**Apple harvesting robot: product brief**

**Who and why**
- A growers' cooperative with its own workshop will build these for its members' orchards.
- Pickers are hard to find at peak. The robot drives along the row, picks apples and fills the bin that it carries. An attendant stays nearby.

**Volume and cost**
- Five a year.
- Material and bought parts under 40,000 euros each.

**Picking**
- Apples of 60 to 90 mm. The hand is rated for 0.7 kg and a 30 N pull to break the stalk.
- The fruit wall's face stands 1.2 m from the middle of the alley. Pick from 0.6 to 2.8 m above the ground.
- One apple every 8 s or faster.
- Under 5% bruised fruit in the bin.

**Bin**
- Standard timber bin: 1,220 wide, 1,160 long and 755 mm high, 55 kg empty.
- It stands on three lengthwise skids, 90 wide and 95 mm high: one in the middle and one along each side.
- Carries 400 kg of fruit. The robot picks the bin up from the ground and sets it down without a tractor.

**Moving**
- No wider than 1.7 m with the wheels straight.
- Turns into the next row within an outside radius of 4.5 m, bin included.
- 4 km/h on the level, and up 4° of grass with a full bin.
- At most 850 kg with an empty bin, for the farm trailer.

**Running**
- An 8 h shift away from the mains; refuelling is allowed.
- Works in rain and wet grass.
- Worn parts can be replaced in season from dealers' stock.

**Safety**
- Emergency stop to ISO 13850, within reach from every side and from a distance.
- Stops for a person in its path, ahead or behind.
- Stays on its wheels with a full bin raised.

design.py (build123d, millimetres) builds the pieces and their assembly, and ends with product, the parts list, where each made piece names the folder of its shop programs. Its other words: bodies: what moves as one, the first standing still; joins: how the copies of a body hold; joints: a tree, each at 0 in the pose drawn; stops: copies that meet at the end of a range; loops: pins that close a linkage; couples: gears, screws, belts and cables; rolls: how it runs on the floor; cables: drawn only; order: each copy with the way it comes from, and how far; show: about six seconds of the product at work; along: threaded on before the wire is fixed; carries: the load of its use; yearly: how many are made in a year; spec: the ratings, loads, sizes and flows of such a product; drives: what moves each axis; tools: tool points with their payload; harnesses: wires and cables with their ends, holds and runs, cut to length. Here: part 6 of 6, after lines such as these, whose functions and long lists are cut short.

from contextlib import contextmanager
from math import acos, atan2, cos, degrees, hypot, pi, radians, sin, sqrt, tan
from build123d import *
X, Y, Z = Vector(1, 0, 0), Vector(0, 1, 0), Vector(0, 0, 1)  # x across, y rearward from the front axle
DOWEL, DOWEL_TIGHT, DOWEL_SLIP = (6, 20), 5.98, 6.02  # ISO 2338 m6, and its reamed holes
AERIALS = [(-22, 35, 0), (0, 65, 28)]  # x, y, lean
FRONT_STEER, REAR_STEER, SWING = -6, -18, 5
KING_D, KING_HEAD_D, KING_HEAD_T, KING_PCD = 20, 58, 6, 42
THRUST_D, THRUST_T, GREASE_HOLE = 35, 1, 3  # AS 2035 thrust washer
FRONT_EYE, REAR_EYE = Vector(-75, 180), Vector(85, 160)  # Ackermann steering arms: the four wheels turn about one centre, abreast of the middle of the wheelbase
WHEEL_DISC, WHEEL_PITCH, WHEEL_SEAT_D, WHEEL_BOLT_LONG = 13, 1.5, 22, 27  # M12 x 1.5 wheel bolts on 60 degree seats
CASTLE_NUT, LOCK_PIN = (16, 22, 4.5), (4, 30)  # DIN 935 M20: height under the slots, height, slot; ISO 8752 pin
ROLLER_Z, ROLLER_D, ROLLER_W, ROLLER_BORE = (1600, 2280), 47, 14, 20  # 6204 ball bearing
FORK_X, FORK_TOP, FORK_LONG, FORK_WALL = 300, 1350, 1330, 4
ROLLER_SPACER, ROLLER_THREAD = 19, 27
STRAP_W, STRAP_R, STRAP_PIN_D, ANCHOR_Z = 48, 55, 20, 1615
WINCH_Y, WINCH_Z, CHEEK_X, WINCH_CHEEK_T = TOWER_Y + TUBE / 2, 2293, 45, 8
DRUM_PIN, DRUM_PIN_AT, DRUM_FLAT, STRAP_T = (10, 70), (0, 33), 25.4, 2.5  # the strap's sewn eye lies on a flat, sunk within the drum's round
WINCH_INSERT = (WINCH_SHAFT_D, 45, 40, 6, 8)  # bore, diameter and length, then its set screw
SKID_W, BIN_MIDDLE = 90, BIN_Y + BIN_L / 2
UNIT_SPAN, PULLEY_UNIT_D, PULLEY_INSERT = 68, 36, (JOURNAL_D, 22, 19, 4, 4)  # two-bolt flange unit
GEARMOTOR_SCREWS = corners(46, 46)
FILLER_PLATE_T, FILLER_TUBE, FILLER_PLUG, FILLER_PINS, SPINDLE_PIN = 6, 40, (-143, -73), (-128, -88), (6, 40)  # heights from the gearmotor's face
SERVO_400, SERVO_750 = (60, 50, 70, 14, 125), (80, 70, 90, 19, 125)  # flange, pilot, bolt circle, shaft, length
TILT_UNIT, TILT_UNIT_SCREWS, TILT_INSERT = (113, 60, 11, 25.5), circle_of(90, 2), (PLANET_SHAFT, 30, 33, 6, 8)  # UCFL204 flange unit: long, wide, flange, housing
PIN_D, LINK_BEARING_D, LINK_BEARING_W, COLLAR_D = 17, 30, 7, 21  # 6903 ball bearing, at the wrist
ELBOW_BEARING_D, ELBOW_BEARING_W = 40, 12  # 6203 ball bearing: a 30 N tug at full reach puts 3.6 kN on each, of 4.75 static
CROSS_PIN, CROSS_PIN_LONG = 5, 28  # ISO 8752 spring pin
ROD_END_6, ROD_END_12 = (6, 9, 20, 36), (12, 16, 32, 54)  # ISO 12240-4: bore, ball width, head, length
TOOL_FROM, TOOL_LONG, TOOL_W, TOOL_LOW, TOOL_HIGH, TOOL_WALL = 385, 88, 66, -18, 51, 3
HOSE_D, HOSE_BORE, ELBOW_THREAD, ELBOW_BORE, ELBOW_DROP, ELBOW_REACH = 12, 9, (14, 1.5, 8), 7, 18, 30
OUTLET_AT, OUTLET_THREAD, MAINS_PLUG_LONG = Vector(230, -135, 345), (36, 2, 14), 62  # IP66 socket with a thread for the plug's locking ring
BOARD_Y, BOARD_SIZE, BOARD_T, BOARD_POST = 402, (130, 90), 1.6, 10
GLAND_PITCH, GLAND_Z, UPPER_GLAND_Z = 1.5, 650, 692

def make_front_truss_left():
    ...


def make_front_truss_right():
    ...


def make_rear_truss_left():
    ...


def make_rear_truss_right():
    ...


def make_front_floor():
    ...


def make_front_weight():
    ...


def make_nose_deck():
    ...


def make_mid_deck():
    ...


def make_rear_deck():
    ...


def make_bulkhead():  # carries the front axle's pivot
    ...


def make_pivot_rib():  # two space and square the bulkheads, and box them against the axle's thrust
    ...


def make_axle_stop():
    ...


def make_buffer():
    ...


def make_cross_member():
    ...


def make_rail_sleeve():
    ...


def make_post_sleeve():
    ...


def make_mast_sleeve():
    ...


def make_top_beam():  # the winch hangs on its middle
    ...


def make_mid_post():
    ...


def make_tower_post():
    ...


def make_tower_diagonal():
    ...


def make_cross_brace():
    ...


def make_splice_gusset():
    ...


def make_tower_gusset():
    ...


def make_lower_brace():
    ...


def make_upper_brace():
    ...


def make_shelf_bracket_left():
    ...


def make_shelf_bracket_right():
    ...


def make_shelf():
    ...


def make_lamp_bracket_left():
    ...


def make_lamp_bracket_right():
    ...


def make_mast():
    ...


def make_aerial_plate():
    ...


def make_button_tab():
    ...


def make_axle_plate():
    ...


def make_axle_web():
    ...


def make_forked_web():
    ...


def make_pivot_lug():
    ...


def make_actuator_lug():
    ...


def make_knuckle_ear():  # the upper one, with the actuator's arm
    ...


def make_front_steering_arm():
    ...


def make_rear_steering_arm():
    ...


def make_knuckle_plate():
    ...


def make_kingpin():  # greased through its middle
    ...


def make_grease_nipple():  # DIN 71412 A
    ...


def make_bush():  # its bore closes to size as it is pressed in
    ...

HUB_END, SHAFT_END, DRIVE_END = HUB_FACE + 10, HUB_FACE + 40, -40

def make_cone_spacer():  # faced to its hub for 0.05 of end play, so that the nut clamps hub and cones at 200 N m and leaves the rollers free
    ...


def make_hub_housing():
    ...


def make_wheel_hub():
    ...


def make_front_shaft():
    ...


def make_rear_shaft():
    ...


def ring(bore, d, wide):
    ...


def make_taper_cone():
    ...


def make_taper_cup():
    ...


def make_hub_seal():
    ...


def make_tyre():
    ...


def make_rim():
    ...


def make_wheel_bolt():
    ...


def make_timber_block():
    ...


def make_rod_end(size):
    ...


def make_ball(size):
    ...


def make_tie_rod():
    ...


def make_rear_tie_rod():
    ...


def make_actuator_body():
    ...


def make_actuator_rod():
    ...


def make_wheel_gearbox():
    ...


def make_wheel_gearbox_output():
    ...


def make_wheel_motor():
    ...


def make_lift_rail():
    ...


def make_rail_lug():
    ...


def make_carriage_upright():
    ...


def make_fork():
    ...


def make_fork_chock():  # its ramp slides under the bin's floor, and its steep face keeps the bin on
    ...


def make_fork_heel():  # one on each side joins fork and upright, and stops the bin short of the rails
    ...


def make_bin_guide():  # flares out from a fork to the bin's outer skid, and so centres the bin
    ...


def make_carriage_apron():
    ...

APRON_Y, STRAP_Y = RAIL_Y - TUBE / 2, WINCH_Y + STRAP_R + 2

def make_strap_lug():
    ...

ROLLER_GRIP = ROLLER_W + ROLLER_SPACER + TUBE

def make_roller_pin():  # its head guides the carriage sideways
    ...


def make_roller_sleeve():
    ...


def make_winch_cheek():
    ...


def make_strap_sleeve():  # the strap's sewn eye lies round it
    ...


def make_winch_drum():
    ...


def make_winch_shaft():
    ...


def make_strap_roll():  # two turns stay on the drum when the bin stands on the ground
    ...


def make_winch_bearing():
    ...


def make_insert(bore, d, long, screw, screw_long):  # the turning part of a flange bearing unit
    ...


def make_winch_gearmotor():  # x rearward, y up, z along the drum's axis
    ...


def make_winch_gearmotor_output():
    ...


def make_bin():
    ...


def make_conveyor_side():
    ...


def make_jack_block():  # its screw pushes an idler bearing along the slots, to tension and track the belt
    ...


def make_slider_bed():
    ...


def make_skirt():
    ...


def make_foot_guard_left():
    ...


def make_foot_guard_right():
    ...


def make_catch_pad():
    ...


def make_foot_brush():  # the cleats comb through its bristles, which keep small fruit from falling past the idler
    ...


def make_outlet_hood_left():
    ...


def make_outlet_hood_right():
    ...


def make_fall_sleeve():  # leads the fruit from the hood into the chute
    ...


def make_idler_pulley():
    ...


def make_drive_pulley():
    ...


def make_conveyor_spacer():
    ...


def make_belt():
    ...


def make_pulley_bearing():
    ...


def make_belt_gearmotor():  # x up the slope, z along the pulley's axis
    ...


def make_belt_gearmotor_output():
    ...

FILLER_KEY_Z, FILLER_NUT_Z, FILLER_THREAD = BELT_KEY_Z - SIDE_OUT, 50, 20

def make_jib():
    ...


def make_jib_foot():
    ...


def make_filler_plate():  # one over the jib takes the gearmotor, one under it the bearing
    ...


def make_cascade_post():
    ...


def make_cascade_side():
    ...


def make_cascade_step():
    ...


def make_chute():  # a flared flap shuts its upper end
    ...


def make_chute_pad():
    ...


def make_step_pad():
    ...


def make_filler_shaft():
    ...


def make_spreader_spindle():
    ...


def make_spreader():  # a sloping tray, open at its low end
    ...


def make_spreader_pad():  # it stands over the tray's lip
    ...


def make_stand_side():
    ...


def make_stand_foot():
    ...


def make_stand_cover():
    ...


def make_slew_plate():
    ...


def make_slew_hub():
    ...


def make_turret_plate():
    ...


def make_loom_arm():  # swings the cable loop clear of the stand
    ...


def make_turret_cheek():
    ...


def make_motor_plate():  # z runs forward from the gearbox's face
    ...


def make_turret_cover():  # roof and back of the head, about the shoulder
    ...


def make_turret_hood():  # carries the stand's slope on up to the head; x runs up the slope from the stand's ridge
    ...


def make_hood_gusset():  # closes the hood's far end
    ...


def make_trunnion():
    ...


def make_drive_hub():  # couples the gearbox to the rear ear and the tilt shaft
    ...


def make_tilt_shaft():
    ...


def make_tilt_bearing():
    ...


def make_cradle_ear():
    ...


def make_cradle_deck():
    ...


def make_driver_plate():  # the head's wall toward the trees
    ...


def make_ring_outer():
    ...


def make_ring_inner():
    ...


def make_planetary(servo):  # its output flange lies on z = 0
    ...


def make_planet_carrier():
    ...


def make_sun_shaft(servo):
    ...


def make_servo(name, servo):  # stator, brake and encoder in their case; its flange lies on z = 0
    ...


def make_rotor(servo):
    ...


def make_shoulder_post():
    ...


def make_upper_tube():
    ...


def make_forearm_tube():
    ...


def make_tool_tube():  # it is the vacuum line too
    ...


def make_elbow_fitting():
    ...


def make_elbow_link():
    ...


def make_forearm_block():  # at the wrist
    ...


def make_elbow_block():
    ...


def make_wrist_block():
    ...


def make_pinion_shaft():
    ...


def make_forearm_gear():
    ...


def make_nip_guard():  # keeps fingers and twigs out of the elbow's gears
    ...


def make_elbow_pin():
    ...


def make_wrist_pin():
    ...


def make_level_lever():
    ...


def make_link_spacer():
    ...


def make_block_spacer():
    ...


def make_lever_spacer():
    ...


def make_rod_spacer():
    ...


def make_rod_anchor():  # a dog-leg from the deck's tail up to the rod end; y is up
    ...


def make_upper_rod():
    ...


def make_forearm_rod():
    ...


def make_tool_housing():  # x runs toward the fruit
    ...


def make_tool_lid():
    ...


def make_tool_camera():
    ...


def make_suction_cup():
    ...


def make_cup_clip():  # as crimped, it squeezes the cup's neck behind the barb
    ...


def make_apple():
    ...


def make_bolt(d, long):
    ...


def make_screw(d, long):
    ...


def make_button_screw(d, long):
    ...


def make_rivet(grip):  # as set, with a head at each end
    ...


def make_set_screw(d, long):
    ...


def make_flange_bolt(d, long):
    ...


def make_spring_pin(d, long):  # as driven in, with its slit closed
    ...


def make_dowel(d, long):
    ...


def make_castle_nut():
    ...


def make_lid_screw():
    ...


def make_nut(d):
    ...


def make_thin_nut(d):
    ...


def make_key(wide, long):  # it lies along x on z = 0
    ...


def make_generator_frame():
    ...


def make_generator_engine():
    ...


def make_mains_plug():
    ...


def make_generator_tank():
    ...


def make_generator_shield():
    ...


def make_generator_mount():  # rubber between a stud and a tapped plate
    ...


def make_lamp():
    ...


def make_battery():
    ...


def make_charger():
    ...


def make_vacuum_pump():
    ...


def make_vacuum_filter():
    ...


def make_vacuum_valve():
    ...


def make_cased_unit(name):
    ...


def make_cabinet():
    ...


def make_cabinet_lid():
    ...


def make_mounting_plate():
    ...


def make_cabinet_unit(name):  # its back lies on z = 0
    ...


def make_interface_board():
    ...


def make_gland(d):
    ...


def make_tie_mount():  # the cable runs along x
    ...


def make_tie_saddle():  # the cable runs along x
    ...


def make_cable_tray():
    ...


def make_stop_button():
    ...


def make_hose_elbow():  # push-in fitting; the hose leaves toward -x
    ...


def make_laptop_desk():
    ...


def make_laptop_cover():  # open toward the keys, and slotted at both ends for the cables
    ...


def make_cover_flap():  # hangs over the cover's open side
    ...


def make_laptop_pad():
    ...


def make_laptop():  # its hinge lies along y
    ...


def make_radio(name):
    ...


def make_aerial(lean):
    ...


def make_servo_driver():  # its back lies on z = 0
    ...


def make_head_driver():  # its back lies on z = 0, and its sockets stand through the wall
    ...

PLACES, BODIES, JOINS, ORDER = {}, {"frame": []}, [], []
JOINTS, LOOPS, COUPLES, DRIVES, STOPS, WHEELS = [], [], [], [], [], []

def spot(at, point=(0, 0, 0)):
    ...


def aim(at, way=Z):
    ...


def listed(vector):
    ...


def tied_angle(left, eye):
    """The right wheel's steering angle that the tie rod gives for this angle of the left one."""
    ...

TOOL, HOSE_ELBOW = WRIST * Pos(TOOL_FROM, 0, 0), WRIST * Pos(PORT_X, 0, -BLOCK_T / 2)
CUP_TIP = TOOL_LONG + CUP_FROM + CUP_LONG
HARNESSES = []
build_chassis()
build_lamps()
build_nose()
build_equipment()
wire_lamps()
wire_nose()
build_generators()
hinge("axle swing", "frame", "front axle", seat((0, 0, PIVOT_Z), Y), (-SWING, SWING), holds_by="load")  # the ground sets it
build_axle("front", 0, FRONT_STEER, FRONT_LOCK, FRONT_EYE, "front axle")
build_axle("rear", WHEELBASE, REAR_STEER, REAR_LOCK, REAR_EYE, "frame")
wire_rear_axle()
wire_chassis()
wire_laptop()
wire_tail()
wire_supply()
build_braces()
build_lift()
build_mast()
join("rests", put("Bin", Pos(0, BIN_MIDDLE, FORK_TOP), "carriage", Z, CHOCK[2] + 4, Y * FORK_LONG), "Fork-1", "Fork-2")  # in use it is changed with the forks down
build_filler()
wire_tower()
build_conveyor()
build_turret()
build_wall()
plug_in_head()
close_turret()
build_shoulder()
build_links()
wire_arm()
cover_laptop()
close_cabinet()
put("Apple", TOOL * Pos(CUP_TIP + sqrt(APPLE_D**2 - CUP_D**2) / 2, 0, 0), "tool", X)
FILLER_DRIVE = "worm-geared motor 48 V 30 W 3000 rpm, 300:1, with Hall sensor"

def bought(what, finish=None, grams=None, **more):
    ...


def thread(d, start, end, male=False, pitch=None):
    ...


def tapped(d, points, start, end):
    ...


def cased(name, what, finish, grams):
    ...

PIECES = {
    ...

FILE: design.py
    "Lid screw 2.9x9.5": bought("TAPPING 2.9x9.5"),
    "Washer M20": bought("ISO7089 M20"),
    "Converter": bought("DC converter 48 V to 24 V 7 A, current-limited", "aluminium", 600),
    "Safety relay": bought("configurable safety relay 24 V 3 W, eight two-channel inputs", "#e8c21a plastic", 350),
    "Power unit": bought("power distribution unit 48 V 100 A: two safety contactors, six fuses, CAN feed-through", "black plastic", 1300),
    "Motor controller": bought("two-channel motor controller 48 V 2 x 60 A, CAN, with brake outputs", "dark grey paint", 900),
    "Gland M12": bought("nylon cable gland M12 x 1.5", "grey plastic", 4, threads=[thread(12, (0, 0, 0), (0, 0, -8), True, GLAND_PITCH)]),
    "Gland M16": bought("nylon cable gland M16 x 1.5", "grey plastic", 7, threads=[thread(16, (0, 0, 0), (0, 0, -8), True, GLAND_PITCH)]),
    "Gland M20": bought("nylon cable gland M20 x 1.5", "grey plastic", 10, threads=[thread(20, (0, 0, 0), (0, 0, -8), True, GLAND_PITCH)]),
    "Gland M25": bought("nylon cable gland M25 x 1.5 with four-hole seal", "grey plastic", 14, threads=[thread(25, (0, 0, 0), (0, 0, -8), True, GLAND_PITCH)]),
    "Tie mount": bought("self-adhesive cable tie mount 24 x 24", "black plastic", 1.5),
    "Board spacer": bought("nylon spacer 3.2 x 6 x 10", "white plastic", 0.3),
    "Stop button": bought("emergency stop mushroom button 22 mm, two break contacts, M12 socket", "red plastic", 60, threads=[thread(22, (0, 0, 0), (0, 0, -40), True, 1)]),
    "Button nut": bought("ring nut M22 x 1", "black plastic", 2, threads=[thread(22, (0, 0, 0), (0, 0, 6), pitch=1)]),
    "Hose elbow": bought("push-in elbow fitting M14 x 1.5 for 12 mm hose", "black plastic", 28, threads=[thread(ELBOW_THREAD[0], (0, 0, 0), Z * ELBOW_THREAD[2], True, ELBOW_THREAD[1])]),
    **cased("Scanner", "safety laser scanner 24 V 6 W, 5 m field, two safe outputs, IP65", "black paint", 800),
    **cased("Radio stop", "radio emergency stop receiver 24 V 2 W, two safe outputs, IP65, with hand transmitter", "dark grey paint", 450),
    **cased("Laptop charger", "USB-C PD vehicle charger 24 V to 20 V 60 W, IP67", "black plastic", 180),
    **cased("CAN adapter", "isolated USB to CAN interface, bus-powered, IP67", "black plastic", 110),
    **cased("Tower driver", "two-channel DC motor driver 48 V 2 x 3 A, CANopen, with 24 V sensor input and switched terminator, IP67", "dark grey paint", 350),
    **cased("Level sensor", "laser distance sensor 24 V 1 W, 0.2 to 3 m, IP67", "dark grey paint", 90),
    "Wheel bolt": bought("wheel bolt M12 x 1.5, 60 degree seat, 17 AF", "zinc steel", 60, threads=[thread(12, Z * -9, Z * -WHEEL_BOLT_LONG, True, WHEEL_PITCH)]),
    "Castle nut M20": bought("castle nut DIN 935 M20", "zinc steel", 70, threads=[thread(20, (0, 0, 0), Z * CASTLE_NUT[0])]),
    "Lock pin": bought("slotted roll pin ISO 8752 4 x 30", "blackened steel", 2),
    "Spindle pin": bought("slotted roll pin ISO 8752 6 x 40", "blackened steel", 6),
    "Dowel": bought("ISO2338 6x20"),
    "Thrust washer": bought("hardened thrust washer AS 2035, 20 x 35 x 1", "steel", 5),
    "Grease nipple": bought("grease nipple DIN 71412 A M6", "zinc steel", 3, threads=[thread(6, (0, 0, 0), (0, 0, -5.5), True)]),
    "Elbow bearing outer": bought("sealed ball bearing 6203-2RS 17x40x12", "steel", 42),
    "Elbow bearing inner": bought("sealed ball bearing 6203-2RS 17x40x12", "steel", 25),
    "Foot brush": bought("nylon strip brush, 60 mm trim, in an aluminium F holder, cut to length", "black plastic", 40),
    "Filler gearmotor": bought(FILLER_DRIVE, "black paint", 1100, threads=tapped(5, GEARMOTOR_SCREWS, 0, 10)),
    "Filler gearmotor output": bought(FILLER_DRIVE, "steel", 280),
    "Spindle cushion": bought("foam pipe sleeve 40 x 13, cut to length", "grey foam", 25, material="foam"),
    "Mains plug": bought("moulded IP66 plug 250 V 15 A with locking ring", "light grey plastic", 90, threads=[thread(OUTLET_THREAD[0], (0, 0, 0), Z * OUTLET_THREAD[2], pitch=OUTLET_THREAD[1])]),
    "Wheel controller": bought("two-channel brushless motor controller 48 V 2 x 60 A, CAN, with brake outputs and screw terminals", "dark grey paint", 1100),
    "Tie saddle": bought("heavy-duty cable tie saddle for two M4 screws", "black plastic", 3),
    "Washer M12": bought("ISO7089 M12"),
    "Toothed washer": bought("stainless serrated washer DIN 6798 A M6", "steel", 0.4),
    "Rivet 5x7": bought("RIVET 5x7"),
    "Rivet 5x5": bought("RIVET 5x5"),
    "Rivet 5x6": bought("RIVET 5x6"),
    "Bolt M6x50": bought("ISO4017 M6x50"),
    "Bolt M6x60": bought("ISO4017 M6x60"),
    "Bolt M6x90": bought("ISO4017 M6x90"),
    "Bolt M8x16": bought("ISO4017 M8x16"),
    "Bolt M8x20": bought("ISO4017 M8x20"),
    "Bolt M8x25": bought("ISO4017 M8x25"),
    "Bolt M8x30": bought("ISO4017 M8x30"),
    "Bolt M8x55": bought("ISO4017 M8x55"),
    "Bolt M10x16": bought("ISO4017 M10x16"),
    "Bolt M10x20": bought("ISO4017 M10x20"),
    "Bolt M10x35": bought("ISO4017 M10x35"),
    "Bolt M10x70": bought("ISO4017 M10x70"),
    "Bolt M12x45": bought("ISO4017 M12x45"),
    "Bolt M12x50": bought("ISO4017 M12x50"),
    "Bolt M12x55": bought("ISO4017 M12x55"),
    "Bolt M12x70": bought("ISO4017 M12x70"),
    "Bolt M12x80": bought("ISO4017 M12x80"),
    "Button screw M5x12": bought("ISO7380 M5x12"),
    "Button screw M5x16": bought("ISO7380 M5x16"),
    "Jam nut M6": bought("ISO4035 M6"),
    "Jam nut M12": bought("ISO4035 M12"),
    "Key 5x25": bought("parallel key DIN 6885 A 5x5x25", "steel", 5),
    "Key 6x28": bought("parallel key DIN 6885 A 6x6x28", "steel", 8),
    "Key 8x63": bought("parallel key DIN 6885 A 8x7x63", "steel", 27),
    "Locknut M5": bought("ISO7040 M5"),
    "Locknut M6": bought("ISO7040 M6"),
    "Locknut M8": bought("ISO7040 M8"),
    "Locknut M10": bought("ISO7040 M10"),
    "Locknut M12": bought("ISO7040 M12"),
    "Locknut M20": bought("ISO7040 M20"),
    "Screw M3x12": bought("ISO4762 M3x12"),
    "Screw M3x16": bought("ISO4762 M3x16"),
    "Screw M4x8": bought("ISO4762 M4x8"),
    "Screw M4x10": bought("ISO4762 M4x10"),
    "Screw M4x12": bought("ISO4762 M4x12"),
    "Screw M4x16": bought("ISO4762 M4x16"),
    "Screw M4x30": bought("ISO4762 M4x30"),
    "Screw M5x14": bought("ISO4762 M5x14"),
    "Screw M5x20": bought("ISO4762 M5x20"),
    "Screw M5x45": bought("ISO4762 M5x45"),
    "Screw M5x50": bought("ISO4762 M5x50"),
    "Screw M6x16": bought("ISO4762 M6x16"),
    "Screw M6x20": bought("ISO4762 M6x20"),
    "Screw M6x30": bought("ISO4762 M6x30"),
    "Screw M8x30": bought("ISO4762 M8x30"),
    "Screw M8x70": bought("ISO4762 M8x70"),
    "Screw M10x20": bought("ISO4762 M10x20"),
    "Screw M10x25": bought("ISO4762 M10x25"),
    "Set screw M4x4": bought("ISO4026 M4x4"),
    "Set screw M6x8": bought("ISO4026 M6x8"),
    "Set screw M6x16": bought("ISO4026 M6x16"),
}
PIECES["Front shaft"]["threads"] = PIECES["Rear shaft"]["threads"] = [thread(20, (0, 0, SHAFT_END), (0, 0, HUB_END), True)]
PIECES["Roller pin"]["threads"] = [thread(20, (0, 0, -ROLLER_GRIP - ROLLER_THREAD), (0, 0, -ROLLER_GRIP), True)]
PIECES["Filler shaft"]["threads"] = [thread(12, Z * (FILLER_NUT_Z + FILLER_THREAD), Z * FILLER_NUT_Z, True)]

if __name__ == "__main__":

    def copies(name, piece):
        return [at * piece for at in PLACES[name]]

    assembly = Compound(children=[
        *copies("Front floor", make_front_floor()),  # Front floor
        *copies("Front truss left", make_front_truss_left()),  # Front truss left
        *copies("Front truss right", make_front_truss_right()),  # Front truss right
        *copies("Nose deck", make_nose_deck()),  # Nose deck
        *copies("Cable tray", make_cable_tray()),  # Cable tray
        *copies("Loom arm", make_loom_arm()),  # Loom arm
        *copies("Splice gusset", make_splice_gusset()),  # Splice gusset
        *copies("Tower gusset", make_tower_gusset()),  # Tower gusset
        *copies("Shelf bracket left", make_shelf_bracket_left()),  # Shelf bracket left
        *copies("Shelf bracket right", make_shelf_bracket_right()),  # Shelf bracket right
        *copies("Shelf", make_shelf()),  # Shelf
        *copies("Lamp bracket left", make_lamp_bracket_left()),  # Lamp bracket left
        *copies("Lamp bracket right", make_lamp_bracket_right()),  # Lamp bracket right
        *copies("Aerial plate", make_aerial_plate()),  # Aerial plate
        *copies("Winch cheek", make_winch_cheek()),  # Winch cheek
        *copies("Conveyor side", make_conveyor_side()),  # Conveyor side
        *copies("Slider bed", make_slider_bed()),  # Slider bed
        *copies("Stand side", make_stand_side()),  # Stand side
        *copies("Stand cover", make_stand_cover()),  # Stand cover
        *copies("Laptop desk", make_laptop_desk()),  # Laptop desk
        *copies("Laptop cover", make_laptop_cover()),  # Laptop cover
        *copies("Cover flap", make_cover_flap()),  # Cover flap
        *copies("Rear truss left", make_rear_truss_left()),  # Rear truss left
        *copies("Rear truss right", make_rear_truss_right()),  # Rear truss right
        *copies("Mid deck", make_mid_deck()),  # Mid deck
        *copies("Rear deck", make_rear_deck()),  # Rear deck
        *copies("Mounting plate", make_mounting_plate()),  # Mounting plate
        *copies("Interface board", make_interface_board()),  # Interface board
        *copies("Stand foot", make_stand_foot()),  # Stand foot
        *copies("Driver plate", make_driver_plate()),  # Driver plate
        *copies("Bulkhead", make_bulkhead()),  # Bulkhead
        *copies("Lower brace", make_lower_brace()),  # Lower brace
        *copies("Upper brace", make_upper_brace()),  # Upper brace
        *copies("Foot guard left", make_foot_guard_left()),  # Foot guard left
        *copies("Foot guard right", make_foot_guard_right()),  # Foot guard right
        *copies("Outlet hood left", make_outlet_hood_left()),  # Outlet hood left
        *copies("Outlet hood right", make_outlet_hood_right()),  # Outlet hood right
        *copies("Axle stop", make_axle_stop()),  # Axle stop
        *copies("Tower post", make_tower_post()),  # Tower post
        *copies("Cross member", make_cross_member()),  # Cross member
        *copies("Top beam", make_top_beam()),  # Top beam
        *copies("Mid post", make_mid_post()),  # Mid post
        *copies("Mast", make_mast()),  # Mast
        *copies("Tower diagonal", make_tower_diagonal()),  # Tower diagonal
        *copies("Cross brace", make_cross_brace()),  # Cross brace
        *copies("Axle plate", make_axle_plate()),  # Axle plate
        *copies("Axle web", make_axle_web()),  # Axle web
        *copies("Forked web", make_forked_web()),  # Forked web
        *copies("Rail lug", make_rail_lug()),  # Rail lug
        *copies("Carriage apron", make_carriage_apron()),  # Carriage apron
        *copies("Strap lug", make_strap_lug()),  # Strap lug
        *copies("Fork chock", make_fork_chock()),  # Fork chock
        *copies("Pivot lug", make_pivot_lug()),  # Pivot lug
        *copies("Knuckle ear", make_knuckle_ear()),  # Knuckle ear
        *copies("Actuator lug", make_actuator_lug()),  # Actuator lug
        *copies("Knuckle plate", make_knuckle_plate()),  # Knuckle plate
        *copies("Lift rail", make_lift_rail()),  # Lift rail
        *copies("Carriage upright", make_carriage_upright()),  # Carriage upright
        *copies("Fork", make_fork()),  # Fork
        *copies("Timber block", make_timber_block()),  # Timber block
        *copies("Tie rod", make_tie_rod()),  # Tie rod
        *copies("Upper rod", make_upper_rod()),  # Upper rod
        *copies("Forearm rod", make_forearm_rod()),  # Forearm rod
        *copies("Kingpin", make_kingpin()),  # Kingpin
        *copies("Bush", make_bush()),  # Bush
        *copies("Hub housing", make_hub_housing()),  # Hub housing
        *copies("Wheel hub", make_wheel_hub()),  # Wheel hub
        *copies("Front shaft", make_front_shaft()),  # Front shaft
        *copies("Rear shaft", make_rear_shaft()),  # Rear shaft
        *copies("Roller pin", make_roller_pin()),  # Roller pin
        *copies("Roller sleeve", make_roller_sleeve()),  # Roller sleeve
        *copies("Winch drum", make_winch_drum()),  # Winch drum
        *copies("Winch shaft", make_winch_shaft()),  # Winch shaft
        *copies("Rail sleeve", make_rail_sleeve()),  # Rail sleeve

        *copies("Post sleeve", make_post_sleeve()),  # Post sleeve
        *copies("Mast sleeve", make_mast_sleeve()),  # Mast sleeve
        *copies("Strap sleeve", make_strap_sleeve()),  # Strap sleeve
        *copies("Idler pulley", make_idler_pulley()),  # Idler pulley
        *copies("Drive pulley", make_drive_pulley()),  # Drive pulley
        *copies("Conveyor spacer", make_conveyor_spacer()),  # Conveyor spacer
        *copies("Slew plate", make_slew_plate()),  # Slew plate
        *copies("Turret plate", make_turret_plate()),  # Turret plate
        *copies("Cradle deck", make_cradle_deck()),  # Cradle deck
        *copies("Turret cheek", make_turret_cheek()),  # Turret cheek
        *copies("Cradle ear", make_cradle_ear()),  # Cradle ear
        *copies("Slew hub", make_slew_hub()),  # Slew hub
        *copies("Trunnion", make_trunnion()),  # Trunnion
        *copies("Shoulder post", make_shoulder_post()),  # Shoulder post
        *copies("Elbow fitting", make_elbow_fitting()),  # Elbow fitting
        *copies("Level lever", make_level_lever()),  # Level lever
        *copies("Elbow link", make_elbow_link()),  # Elbow link
        *copies("Forearm block", make_forearm_block()),  # Forearm block
        *copies("Wrist block", make_wrist_block()),  # Wrist block
        *copies("Pinion shaft", make_pinion_shaft()),  # Pinion shaft
        *copies("Forearm gear", make_forearm_gear()),  # Forearm gear
        *copies("Elbow pin", make_elbow_pin()),  # Elbow pin
        *copies("Wrist pin", make_wrist_pin()),  # Wrist pin
        *copies("Link spacer", make_link_spacer()),  # Link spacer
        *copies("Block spacer", make_block_spacer()),  # Block spacer
        *copies("Lever spacer", make_lever_spacer()),  # Lever spacer
        *copies("Rod spacer", make_rod_spacer()),  # Rod spacer
        *copies("Rod anchor", make_rod_anchor()),  # Rod anchor
        *copies("Tool housing", make_tool_housing()),  # Tool housing
        *copies("Tool lid", make_tool_lid()),  # Tool lid
        *copies("Nip guard", make_nip_guard()),  # Nip guard
        *copies("Suction cup", make_suction_cup()),  # Suction cup
        *copies("Skirt", make_skirt()),  # Skirt
        *copies("Catch pad", make_catch_pad()),  # Catch pad
        *copies("Fall sleeve", make_fall_sleeve()),  # Fall sleeve
        *copies("Tool tube", make_tool_tube()),  # Tool tube
        *copies("Front weight", make_front_weight()),  # Front weight
        *copies("Pivot rib", make_pivot_rib()),  # Pivot rib
        *copies("Button tab", make_button_tab()),  # Button tab
        *copies("Front steering arm", make_front_steering_arm()),  # Front steering arm
        *copies("Rear steering arm", make_rear_steering_arm()),  # Rear steering arm
        *copies("Rear tie rod", make_rear_tie_rod()),  # Rear tie rod
        *copies("Cone spacer", make_cone_spacer()),  # Cone spacer
        *copies("Fork heel", make_fork_heel()),  # Fork heel
        *copies("Bin guide", make_bin_guide()),  # Bin guide
        *copies("Jack block", make_jack_block()),  # Jack block
        *copies("Jib", make_jib()),  # Jib
        *copies("Jib foot", make_jib_foot()),  # Jib foot
        *copies("Filler plate", make_filler_plate()),  # Filler plate
        *copies("Cascade post", make_cascade_post()),  # Cascade post
        *copies("Cascade side", make_cascade_side()),  # Cascade side
        *copies("Cascade step", make_cascade_step()),  # Cascade step
        *copies("Chute", make_chute()),  # Chute
        *copies("Chute pad", make_chute_pad()),  # Chute pad
        *copies("Step pad", make_step_pad()),  # Step pad
        *copies("Filler shaft", make_filler_shaft()),  # Filler shaft
        *copies("Spreader spindle", make_spreader_spindle()),  # Spreader spindle
        *copies("Spreader", make_spreader()),  # Spreader
        *copies("Spreader pad", make_spreader_pad()),  # Spreader pad
        *copies("Elbow block", make_elbow_block()),  # Elbow block
        *copies("Motor plate", make_motor_plate()),  # Motor plate
        *copies("Turret cover", make_turret_cover()),  # Turret cover
        *copies("Turret hood", make_turret_hood()),  # Turret hood
        *copies("Hood gusset", make_hood_gusset()),  # Hood gusset
        *copies("Tilt shaft", make_tilt_shaft()),  # Tilt shaft
        *copies("Drive hub", make_drive_hub()),  # Drive hub
        *copies("Buffer", make_buffer()),  # Buffer
        *copies("Taper cone", make_taper_cone()),  # Taper cone
        *copies("Taper cup", make_taper_cup()),  # Taper cup
        *copies("Hub seal", make_hub_seal()),  # Hub seal
        *copies("Rim", make_rim()),  # Rim
        *copies("Tyre", make_tyre()),  # Tyre
        *copies("Rod end M6", make_rod_end(ROD_END_6)),  # Rod end M6
        *copies("Rod end ball M6", make_ball(ROD_END_6)),  # Rod end ball M6
        *copies("Rod end M12", make_rod_end(ROD_END_12)),  # Rod end M12
        *copies("Rod end ball M12", make_ball(ROD_END_12)),  # Rod end ball M12
        *copies("Actuator body", make_actuator_body()),  # Actuator body
        *copies("Actuator rod", make_actuator_rod()),  # Actuator rod
        *copies("Actuator ball", make_ball(ROD_END_12)),  # Actuator ball
        *copies("Wheel gearbox", make_wheel_gearbox()),  # Wheel gearbox
        *copies("Wheel gearbox output", make_wheel_gearbox_output()),  # Wheel gearbox output
        *copies("Wheel motor", make_wheel_motor()),  # Wheel motor
        *copies("Roller inner ring", ring(ROLLER_BORE, 28.6, ROLLER_W)),  # Roller inner ring
        *copies("Roller outer ring", ring(28.66, ROLLER_D, ROLLER_W)),  # Roller outer ring
        *copies("Strap roll", make_strap_roll()),  # Strap roll
        *copies("Winch bearing", make_winch_bearing()),  # Winch bearing
        *copies("Winch bearing insert", make_insert(*WINCH_INSERT)),  # Winch bearing insert
        *copies("Winch gearmotor", make_winch_gearmotor()),  # Winch gearmotor
        *copies("Winch gearmotor output", make_winch_gearmotor_output()),  # Winch gearmotor output
        *copies("Bin", make_bin()),  # Bin
        *copies("Belt", make_belt()),  # Belt
        *copies("Pulley bearing", make_pulley_bearing()),  # Pulley bearing
        *copies("Pulley bearing insert", make_insert(*PULLEY_INSERT)),  # Pulley bearing insert
        *copies("Belt gearmotor", make_belt_gearmotor()),  # Belt gearmotor
        *copies("Belt gearmotor output", make_belt_gearmotor_output()),  # Belt gearmotor output
        *copies("Ring outer", make_ring_outer()),  # Ring outer
        *copies("Ring inner", make_ring_inner()),  # Ring inner
        *copies("Gearbox 400 W", make_planetary(SERVO_400)),  # Gearbox 400 W
        *copies("Planet carrier 400 W", make_planet_carrier()),  # Planet carrier 400 W
        *copies("Sun shaft 400 W", make_sun_shaft(SERVO_400)),  # Sun shaft 400 W
        *copies("Servo 400 W", make_servo("Servo 400 W", SERVO_400)),  # Servo 400 W
        *copies("Rotor 400 W", make_rotor(SERVO_400)),  # Rotor 400 W
        *copies("Gearbox 750 W", make_planetary(SERVO_750)),  # Gearbox 750 W
        *copies("Planet carrier 750 W", make_planet_carrier()),  # Planet carrier 750 W
        *copies("Sun shaft 750 W", make_sun_shaft(SERVO_750)),  # Sun shaft 750 W
        *copies("Servo 750 W", make_servo("Servo 750 W", SERVO_750)),  # Servo 750 W
        *copies("Rotor 750 W", make_rotor(SERVO_750)),  # Rotor 750 W
        *copies("Tilt bearing", make_tilt_bearing()),  # Tilt bearing
        *copies("Tilt bearing insert", make_insert(*TILT_INSERT)),  # Tilt bearing insert
        *copies("Link bearing outer", ring(21.26, LINK_BEARING_D, LINK_BEARING_W)),  # Link bearing outer
        *copies("Link bearing inner", ring(PIN_D, 21.2, LINK_BEARING_W)),  # Link bearing inner
        *copies("Upper tube", make_upper_tube()),  # Upper tube
        *copies("Forearm tube", make_forearm_tube()),  # Forearm tube
        *copies("Shim", ring(PIN_D + 0.1, COLLAR_D, 1)),  # Shim
        *copies("Cross pin", make_spring_pin(CROSS_PIN, CROSS_PIN_LONG)),  # Cross pin
        *copies("Drum pin", make_dowel(*DRUM_PIN)),  # Drum pin
        *copies("Cup clip", make_cup_clip()),  # Cup clip
        *copies("Tool camera", make_tool_camera()),  # Tool camera
        *copies("Apple", make_apple()),  # Apple
        *copies("Servo driver", make_servo_driver()),  # Servo driver
        *copies("Head driver", make_head_driver()),  # Head driver
        *copies("Generator frame", make_generator_frame()),  # Generator frame
        *copies("Generator engine", make_generator_engine()),  # Generator engine
        *copies("Generator tank", make_generator_tank()),  # Generator tank
        *copies("Generator shield", make_generator_shield()),  # Generator shield
        *copies("Generator mount", make_generator_mount()),  # Generator mount
        *copies("Earth stud", make_bolt(6, 20)),  # Earth stud
        *copies("Laptop pad", make_laptop_pad()),  # Laptop pad
        *copies("Flange bolt M10x65", make_flange_bolt(10, 65)),  # Flange bolt M10x65
        *copies("Lamp", make_lamp()),  # Lamp
        *copies("Battery", make_battery()),  # Battery
        *copies("Charger", make_charger()),  # Charger
        *copies("Vacuum pump", make_vacuum_pump()),  # Vacuum pump
        *copies("Vacuum filter", make_vacuum_filter()),  # Vacuum filter
        *copies("Vacuum valve", make_vacuum_valve()),  # Vacuum valve
        *copies("Cabinet", make_cabinet()),  # Cabinet
        *copies("Cabinet lid", make_cabinet_lid()),  # Cabinet lid
        *copies("Laptop", make_laptop()),  # Laptop
        *copies("Router", make_radio("Router")),  # Router
        *copies("Satellite receiver", make_radio("Satellite receiver")),  # Satellite receiver
        *copies("Upright aerial", make_aerial(AERIALS[0][2])),  # Upright aerial
        *copies("Leaning aerial", make_aerial(AERIALS[1][2])),  # Leaning aerial
        *copies("Lid screw 2.9x9.5", make_lid_screw()),  # Lid screw 2.9x9.5
        *copies("Washer M20", ring(21, 37, 3)),  # Washer M20
        *copies("Converter", make_cabinet_unit("Converter")),  # Converter
        *copies("Safety relay", make_cabinet_unit("Safety relay")),  # Safety relay
        *copies("Power unit", make_cabinet_unit("Power unit")),  # Power unit
        *copies("Motor controller", make_cabinet_unit("Motor controller")),  # Motor controller
        *copies("Gland M12", make_gland(12)),  # Gland M12
        *copies("Gland M16", make_gland(16)),  # Gland M16
        *copies("Gland M20", make_gland(20)),  # Gland M20
        *copies("Gland M25", make_gland(25)),  # Gland M25
        *copies("Tie mount", make_tie_mount()),  # Tie mount
        *copies("Board spacer", ring(3.2, 6, BOARD_POST)),  # Board spacer
        *copies("Stop button", make_stop_button()),  # Stop button
        *copies("Button nut", ring(22, 29, 6)),  # Button nut
        *copies("Hose elbow", make_hose_elbow()),  # Hose elbow
        *copies("Scanner", make_cased_unit("Scanner")),  # Scanner
        *copies("Radio stop", make_cased_unit("Radio stop")),  # Radio stop
        *copies("Laptop charger", make_cased_unit("Laptop charger")),  # Laptop charger
        *copies("CAN adapter", make_cased_unit("CAN adapter")),  # CAN adapter
        *copies("Tower driver", make_cased_unit("Tower driver")),  # Tower driver
        *copies("Level sensor", make_cased_unit("Level sensor")),  # Level sensor
        *copies("Wheel bolt", make_wheel_bolt()),  # Wheel bolt
        *copies("Castle nut M20", make_castle_nut()),  # Castle nut M20
        *copies("Lock pin", make_spring_pin(*LOCK_PIN)),  # Lock pin
        *copies("Spindle pin", make_spring_pin(*SPINDLE_PIN)),  # Spindle pin
        *copies("Dowel", make_dowel(*DOWEL)),  # Dowel
        *copies("Thrust washer", ring(KING_D + 0.1, THRUST_D, THRUST_T)),  # Thrust washer
        *copies("Grease nipple", make_grease_nipple()),  # Grease nipple
        *copies("Elbow bearing outer", ring(24.46, ELBOW_BEARING_D, ELBOW_BEARING_W)),  # Elbow bearing outer
        *copies("Elbow bearing inner", ring(PIN_D, 24.4, ELBOW_BEARING_W)),  # Elbow bearing inner
        *copies("Foot brush", make_foot_brush()),  # Foot brush
        *copies("Filler gearmotor", make_belt_gearmotor()),  # Filler gearmotor
        *copies("Filler gearmotor output", make_belt_gearmotor_output()),  # Filler gearmotor output
        *copies("Spindle cushion", ring(FILLER_TUBE + 0.1, FILLER_TUBE + 26, 200)),  # Spindle cushion
        *copies("Mains plug", make_mains_plug()),  # Mains plug
        *copies("Wheel controller", make_cabinet_unit("Wheel controller")),  # Wheel controller
        *copies("Tie saddle", make_tie_saddle()),  # Tie saddle
        *copies("Washer M12", ring(13, 24, 2.5)),  # Washer M12
        *copies("Toothed washer", ring(6.4, 11, 1)),  # Toothed washer
        *copies("Rivet 5x7", make_rivet(7)),  # Rivet 5x7
        *copies("Rivet 5x5", make_rivet(5)),  # Rivet 5x5
        *copies("Rivet 5x6", make_rivet(6)),  # Rivet 5x6
        *copies("Bolt M6x50", make_bolt(6, 50)),  # Bolt M6x50
        *copies("Bolt M6x60", make_bolt(6, 60)),  # Bolt M6x60
        *copies("Bolt M6x90", make_bolt(6, 90)),  # Bolt M6x90
        *copies("Bolt M8x16", make_bolt(8, 16)),  # Bolt M8x16
        *copies("Bolt M8x20", make_bolt(8, 20)),  # Bolt M8x20
        *copies("Bolt M8x25", make_bolt(8, 25)),  # Bolt M8x25
        *copies("Bolt M8x30", make_bolt(8, 30)),  # Bolt M8x30
        *copies("Bolt M8x55", make_bolt(8, 55)),  # Bolt M8x55
        *copies("Bolt M10x16", make_bolt(10, 16)),  # Bolt M10x16
        *copies("Bolt M10x20", make_bolt(10, 20)),  # Bolt M10x20
        *copies("Bolt M10x35", make_bolt(10, 35)),  # Bolt M10x35
        *copies("Bolt M10x70", make_bolt(10, 70)),  # Bolt M10x70
        *copies("Bolt M12x45", make_bolt(12, 45)),  # Bolt M12x45
        *copies("Bolt M12x50", make_bolt(12, 50)),  # Bolt M12x50
        *copies("Bolt M12x55", make_bolt(12, 55)),  # Bolt M12x55
        *copies("Bolt M12x70", make_bolt(12, 70)),  # Bolt M12x70
        *copies("Bolt M12x80", make_bolt(12, 80)),  # Bolt M12x80
        *copies("Button screw M5x12", make_button_screw(5, 12)),  # Button screw M5x12
        *copies("Button screw M5x16", make_button_screw(5, 16)),  # Button screw M5x16
        *copies("Jam nut M6", make_thin_nut(6)),  # Jam nut M6
        *copies("Jam nut M12", make_thin_nut(12)),  # Jam nut M12
        *copies("Key 5x25", make_key(5, 25)),  # Key 5x25
        *copies("Key 6x28", make_key(6, 28)),  # Key 6x28
        *copies("Key 8x63", make_key(8, 63)),  # Key 8x63
        *copies("Locknut M5", make_nut(5)),  # Locknut M5
        *copies("Locknut M6", make_nut(6)),  # Locknut M6
        *copies("Locknut M8", make_nut(8)),  # Locknut M8
        *copies("Locknut M10", make_nut(10)),  # Locknut M10
        *copies("Locknut M12", make_nut(12)),  # Locknut M12
        *copies("Locknut M20", make_nut(20)),  # Locknut M20
        *copies("Screw M3x12", make_screw(3, 12)),  # Screw M3x12
        *copies("Screw M3x16", make_screw(3, 16)),  # Screw M3x16
        *copies("Screw M4x8", make_screw(4, 8)),  # Screw M4x8
        *copies("Screw M4x10", make_screw(4, 10)),  # Screw M4x10
        *copies("Screw M4x12", make_screw(4, 12)),  # Screw M4x12
        *copies("Screw M4x16", make_screw(4, 16)),  # Screw M4x16
        *copies("Screw M4x30", make_screw(4, 30)),  # Screw M4x30
        *copies("Screw M5x14", make_screw(5, 14)),  # Screw M5x14
        *copies("Screw M5x20", make_screw(5, 20)),  # Screw M5x20
        *copies("Screw M5x45", make_screw(5, 45)),  # Screw M5x45
        *copies("Screw M5x50", make_screw(5, 50)),  # Screw M5x50
        *copies("Screw M6x16", make_screw(6, 16)),  # Screw M6x16
        *copies("Screw M6x20", make_screw(6, 20)),  # Screw M6x20
        *copies("Screw M6x30", make_screw(6, 30)),  # Screw M6x30
        *copies("Screw M8x30", make_screw(8, 30)),  # Screw M8x30
        *copies("Screw M8x70", make_screw(8, 70)),  # Screw M8x70
        *copies("Screw M10x20", make_screw(10, 20)),  # Screw M10x20
        *copies("Screw M10x25", make_screw(10, 25)),  # Screw M10x25
        *copies("Set screw M4x4", make_set_screw(4, 4)),  # Set screw M4x4
        *copies("Set screw M6x8", make_set_screw(6, 8)),  # Set screw M6x8
        *copies("Set screw M6x16", make_set_screw(6, 16)),  # Set screw M6x16
    ])

product = {
    "name": "Apple harvesting robot",
    "yearly": 5,
    "pieces": PIECES,
    "bodies": BODIES,
    "joins": JOINS,
    "joints": JOINTS,
    "stops": STOPS,
    "loops": LOOPS,
    "couples": COUPLES,
    "drives": DRIVES,
    "tools": [{"on": "Suction cup-1", "at": listed(spot(TOOL, X * CUP_TIP)), "payload_kg": 0.7},
              {"on": "Fork-1", "at": [0, BIN_MIDDLE, FORK_TOP], "payload_kg": 400}],  # fruit, on top of the 55 kg bin
    "rolls": {"along": [0, -1, 0], "wheels": WHEELS},
    "harnesses": HARNESSES,
    # Rails
    #   230 V 15 A, front generator: vacuum pump (Pump supply). 230 V 15 A, rear generator: charger (Charger supply).
    #   Earth: each generator to a stud of its own in the chassis (Front earth, Rear earth); pump and charger by their cords.
    #   48 V, 100 A fuse, battery, charged at 18 A (Charge, Battery): power unit. Its fuses: wheels 80 A, lift 20 A, arm 15 A, steering 15 A, converter 10 A, tower 5 A.
    #     Hauling draws 84 A at most (wheels 71, steering 8, converter 5), with arm, lift and tower at rest. Picking draws 47 A, and 20 A more to creep on.
    #     The arm's motors run at a quarter of their speed: all three at rated torque and full joint speed give 430 W and draw 13 A.
    #   24 V 7 A, converter, fed ahead of the contactors (Converter feed, Panel control): safety relay, scanners, radio stop, interface board, lamps, valve, router,
    #     and the laptop's charger (Laptop, Laptop power).
    #   5 V 0.5 A, regulator on the interface board: its controller and CAN transceiver.
    #   The cabinet loses 50 W while picking and 90 W on a haul through 0.9 m2 of wall, about 18 and 32 K above the air.
    # Drives; each brushless motor has three phase wires, and a screened cable for its brake and encoder
    #   steering actuators and their sensors: Motor controller-1 (Front steering, Rear axle). Wheel motors: Wheel controller-1 (Rear axle). Winch: Motor controller-2 (Tower).
    #   conveyor and spreader: Tower driver-1 (Belt motor, Filler motor), fed by Tower.
    #   Slew, reach and tilt servos: Servo driver-1, Head driver-1 and -2 (Slew motor, Reach motor, Tilt motor), fed by Arm. Their multi-turn encoders keep the arm within its ranges.
    #   The laptop joins the CAN bus by its adapter (Laptop data, Laptop). The bus runs at 250 kbit/s and is terminated in Tower driver-1 and Head driver-2.
    # Sensors: camera to the laptop (Arm); vacuum switch to the board (Valve); satellite receiver and aerials to the router, which reaches the laptop by Wi-Fi;
    #   the level sensor to Tower driver-1 (Fill level): the lift sinks to keep the fruit just under the spreader's lip;
    #   the winch's two limit switches to Motor controller-2 (Tower): each opens just short of its stop screws, and the winch may then only creep back.
    # Stop: any of four buttons (Left stop, Right stop, Nose, Tower), the attendant's radio stop (Tail) or a person in a scanner's field, ahead (Nose) or at the lift
    #   and behind it (Tail), opens both channels of the safety relay; the contactors drop, all drives lose 48 V and the brakes close. The bin travels with its skids
    #   above the rear scanner's beam. Conveyor and spreader stand by their worms. After a stop, the drives stay off until the laptop enables them.
    "cables": [{"d": 4, "finish": "#f26a1b fabric", "through": [["drum", [x, WINCH_Y, WINCH_Z + STRAP_R], [0, 1, 0]], ["frame", [x, STRAP_Y, WINCH_Z], [0, 0, -1]],
                                                                ["carriage", [x, STRAP_Y, ANCHOR_Z + STRAP_PIN_D / 2], [0, 0, -1]]]}
               for x in range(2 - STRAP_W // 2, STRAP_W // 2, 4)],
    "order": ORDER,
    "show": [
        {"move": {"front steering": -tied_angle(FRONT_STEER, FRONT_EYE), "rear steering": -tied_angle(REAR_STEER, REAR_EYE)}, "seconds": 1},
        {"move": {"roll": 400}, "seconds": 0.8},
        {"move": {"reach": -95, "tilt": -10, "slew": 20}, "seconds": 1.2},
        {"move": {"reach": -7, "slew": 0}, "seconds": 1},
        {"move": {"slew": -52, "tilt": -52.5}, "seconds": 0.8},  # the fruit is over the foot of the belt
        {"move": {"slew": 0, "tilt": 0, "reach": 0, "conveyor": 330, "spreader": 60}, "seconds": 1},
        {"move": {"lift": -700, "conveyor": 820, "spreader": 150}, "seconds": 1.5},  # the bin sinks as it fills, at 30 mm/s at most
    ],
    "carries": [{"on": ["Fork-1", "Fork-2"], "newtons": 4000}],
    "spec": {
        "grams": 760000,
        "volts": 48,
        # The line runs this far below the air's pressure, and the cup holds with 75 N
        "flows": [{"of": "air", "bar": 0.6, "bore": 3, "in": listed(spot(TOOL, X * TOOL_LONG)), "out": listed(spot(HOSE_ELBOW, (3 - ELBOW_REACH, 0, -ELBOW_DROP)))}],
        "loads": [{"on": "Tool housing-1", "newtons": 30, "way": listed(aim(TOOL, X))}],  # the pull that breaks a stalk
    },
}
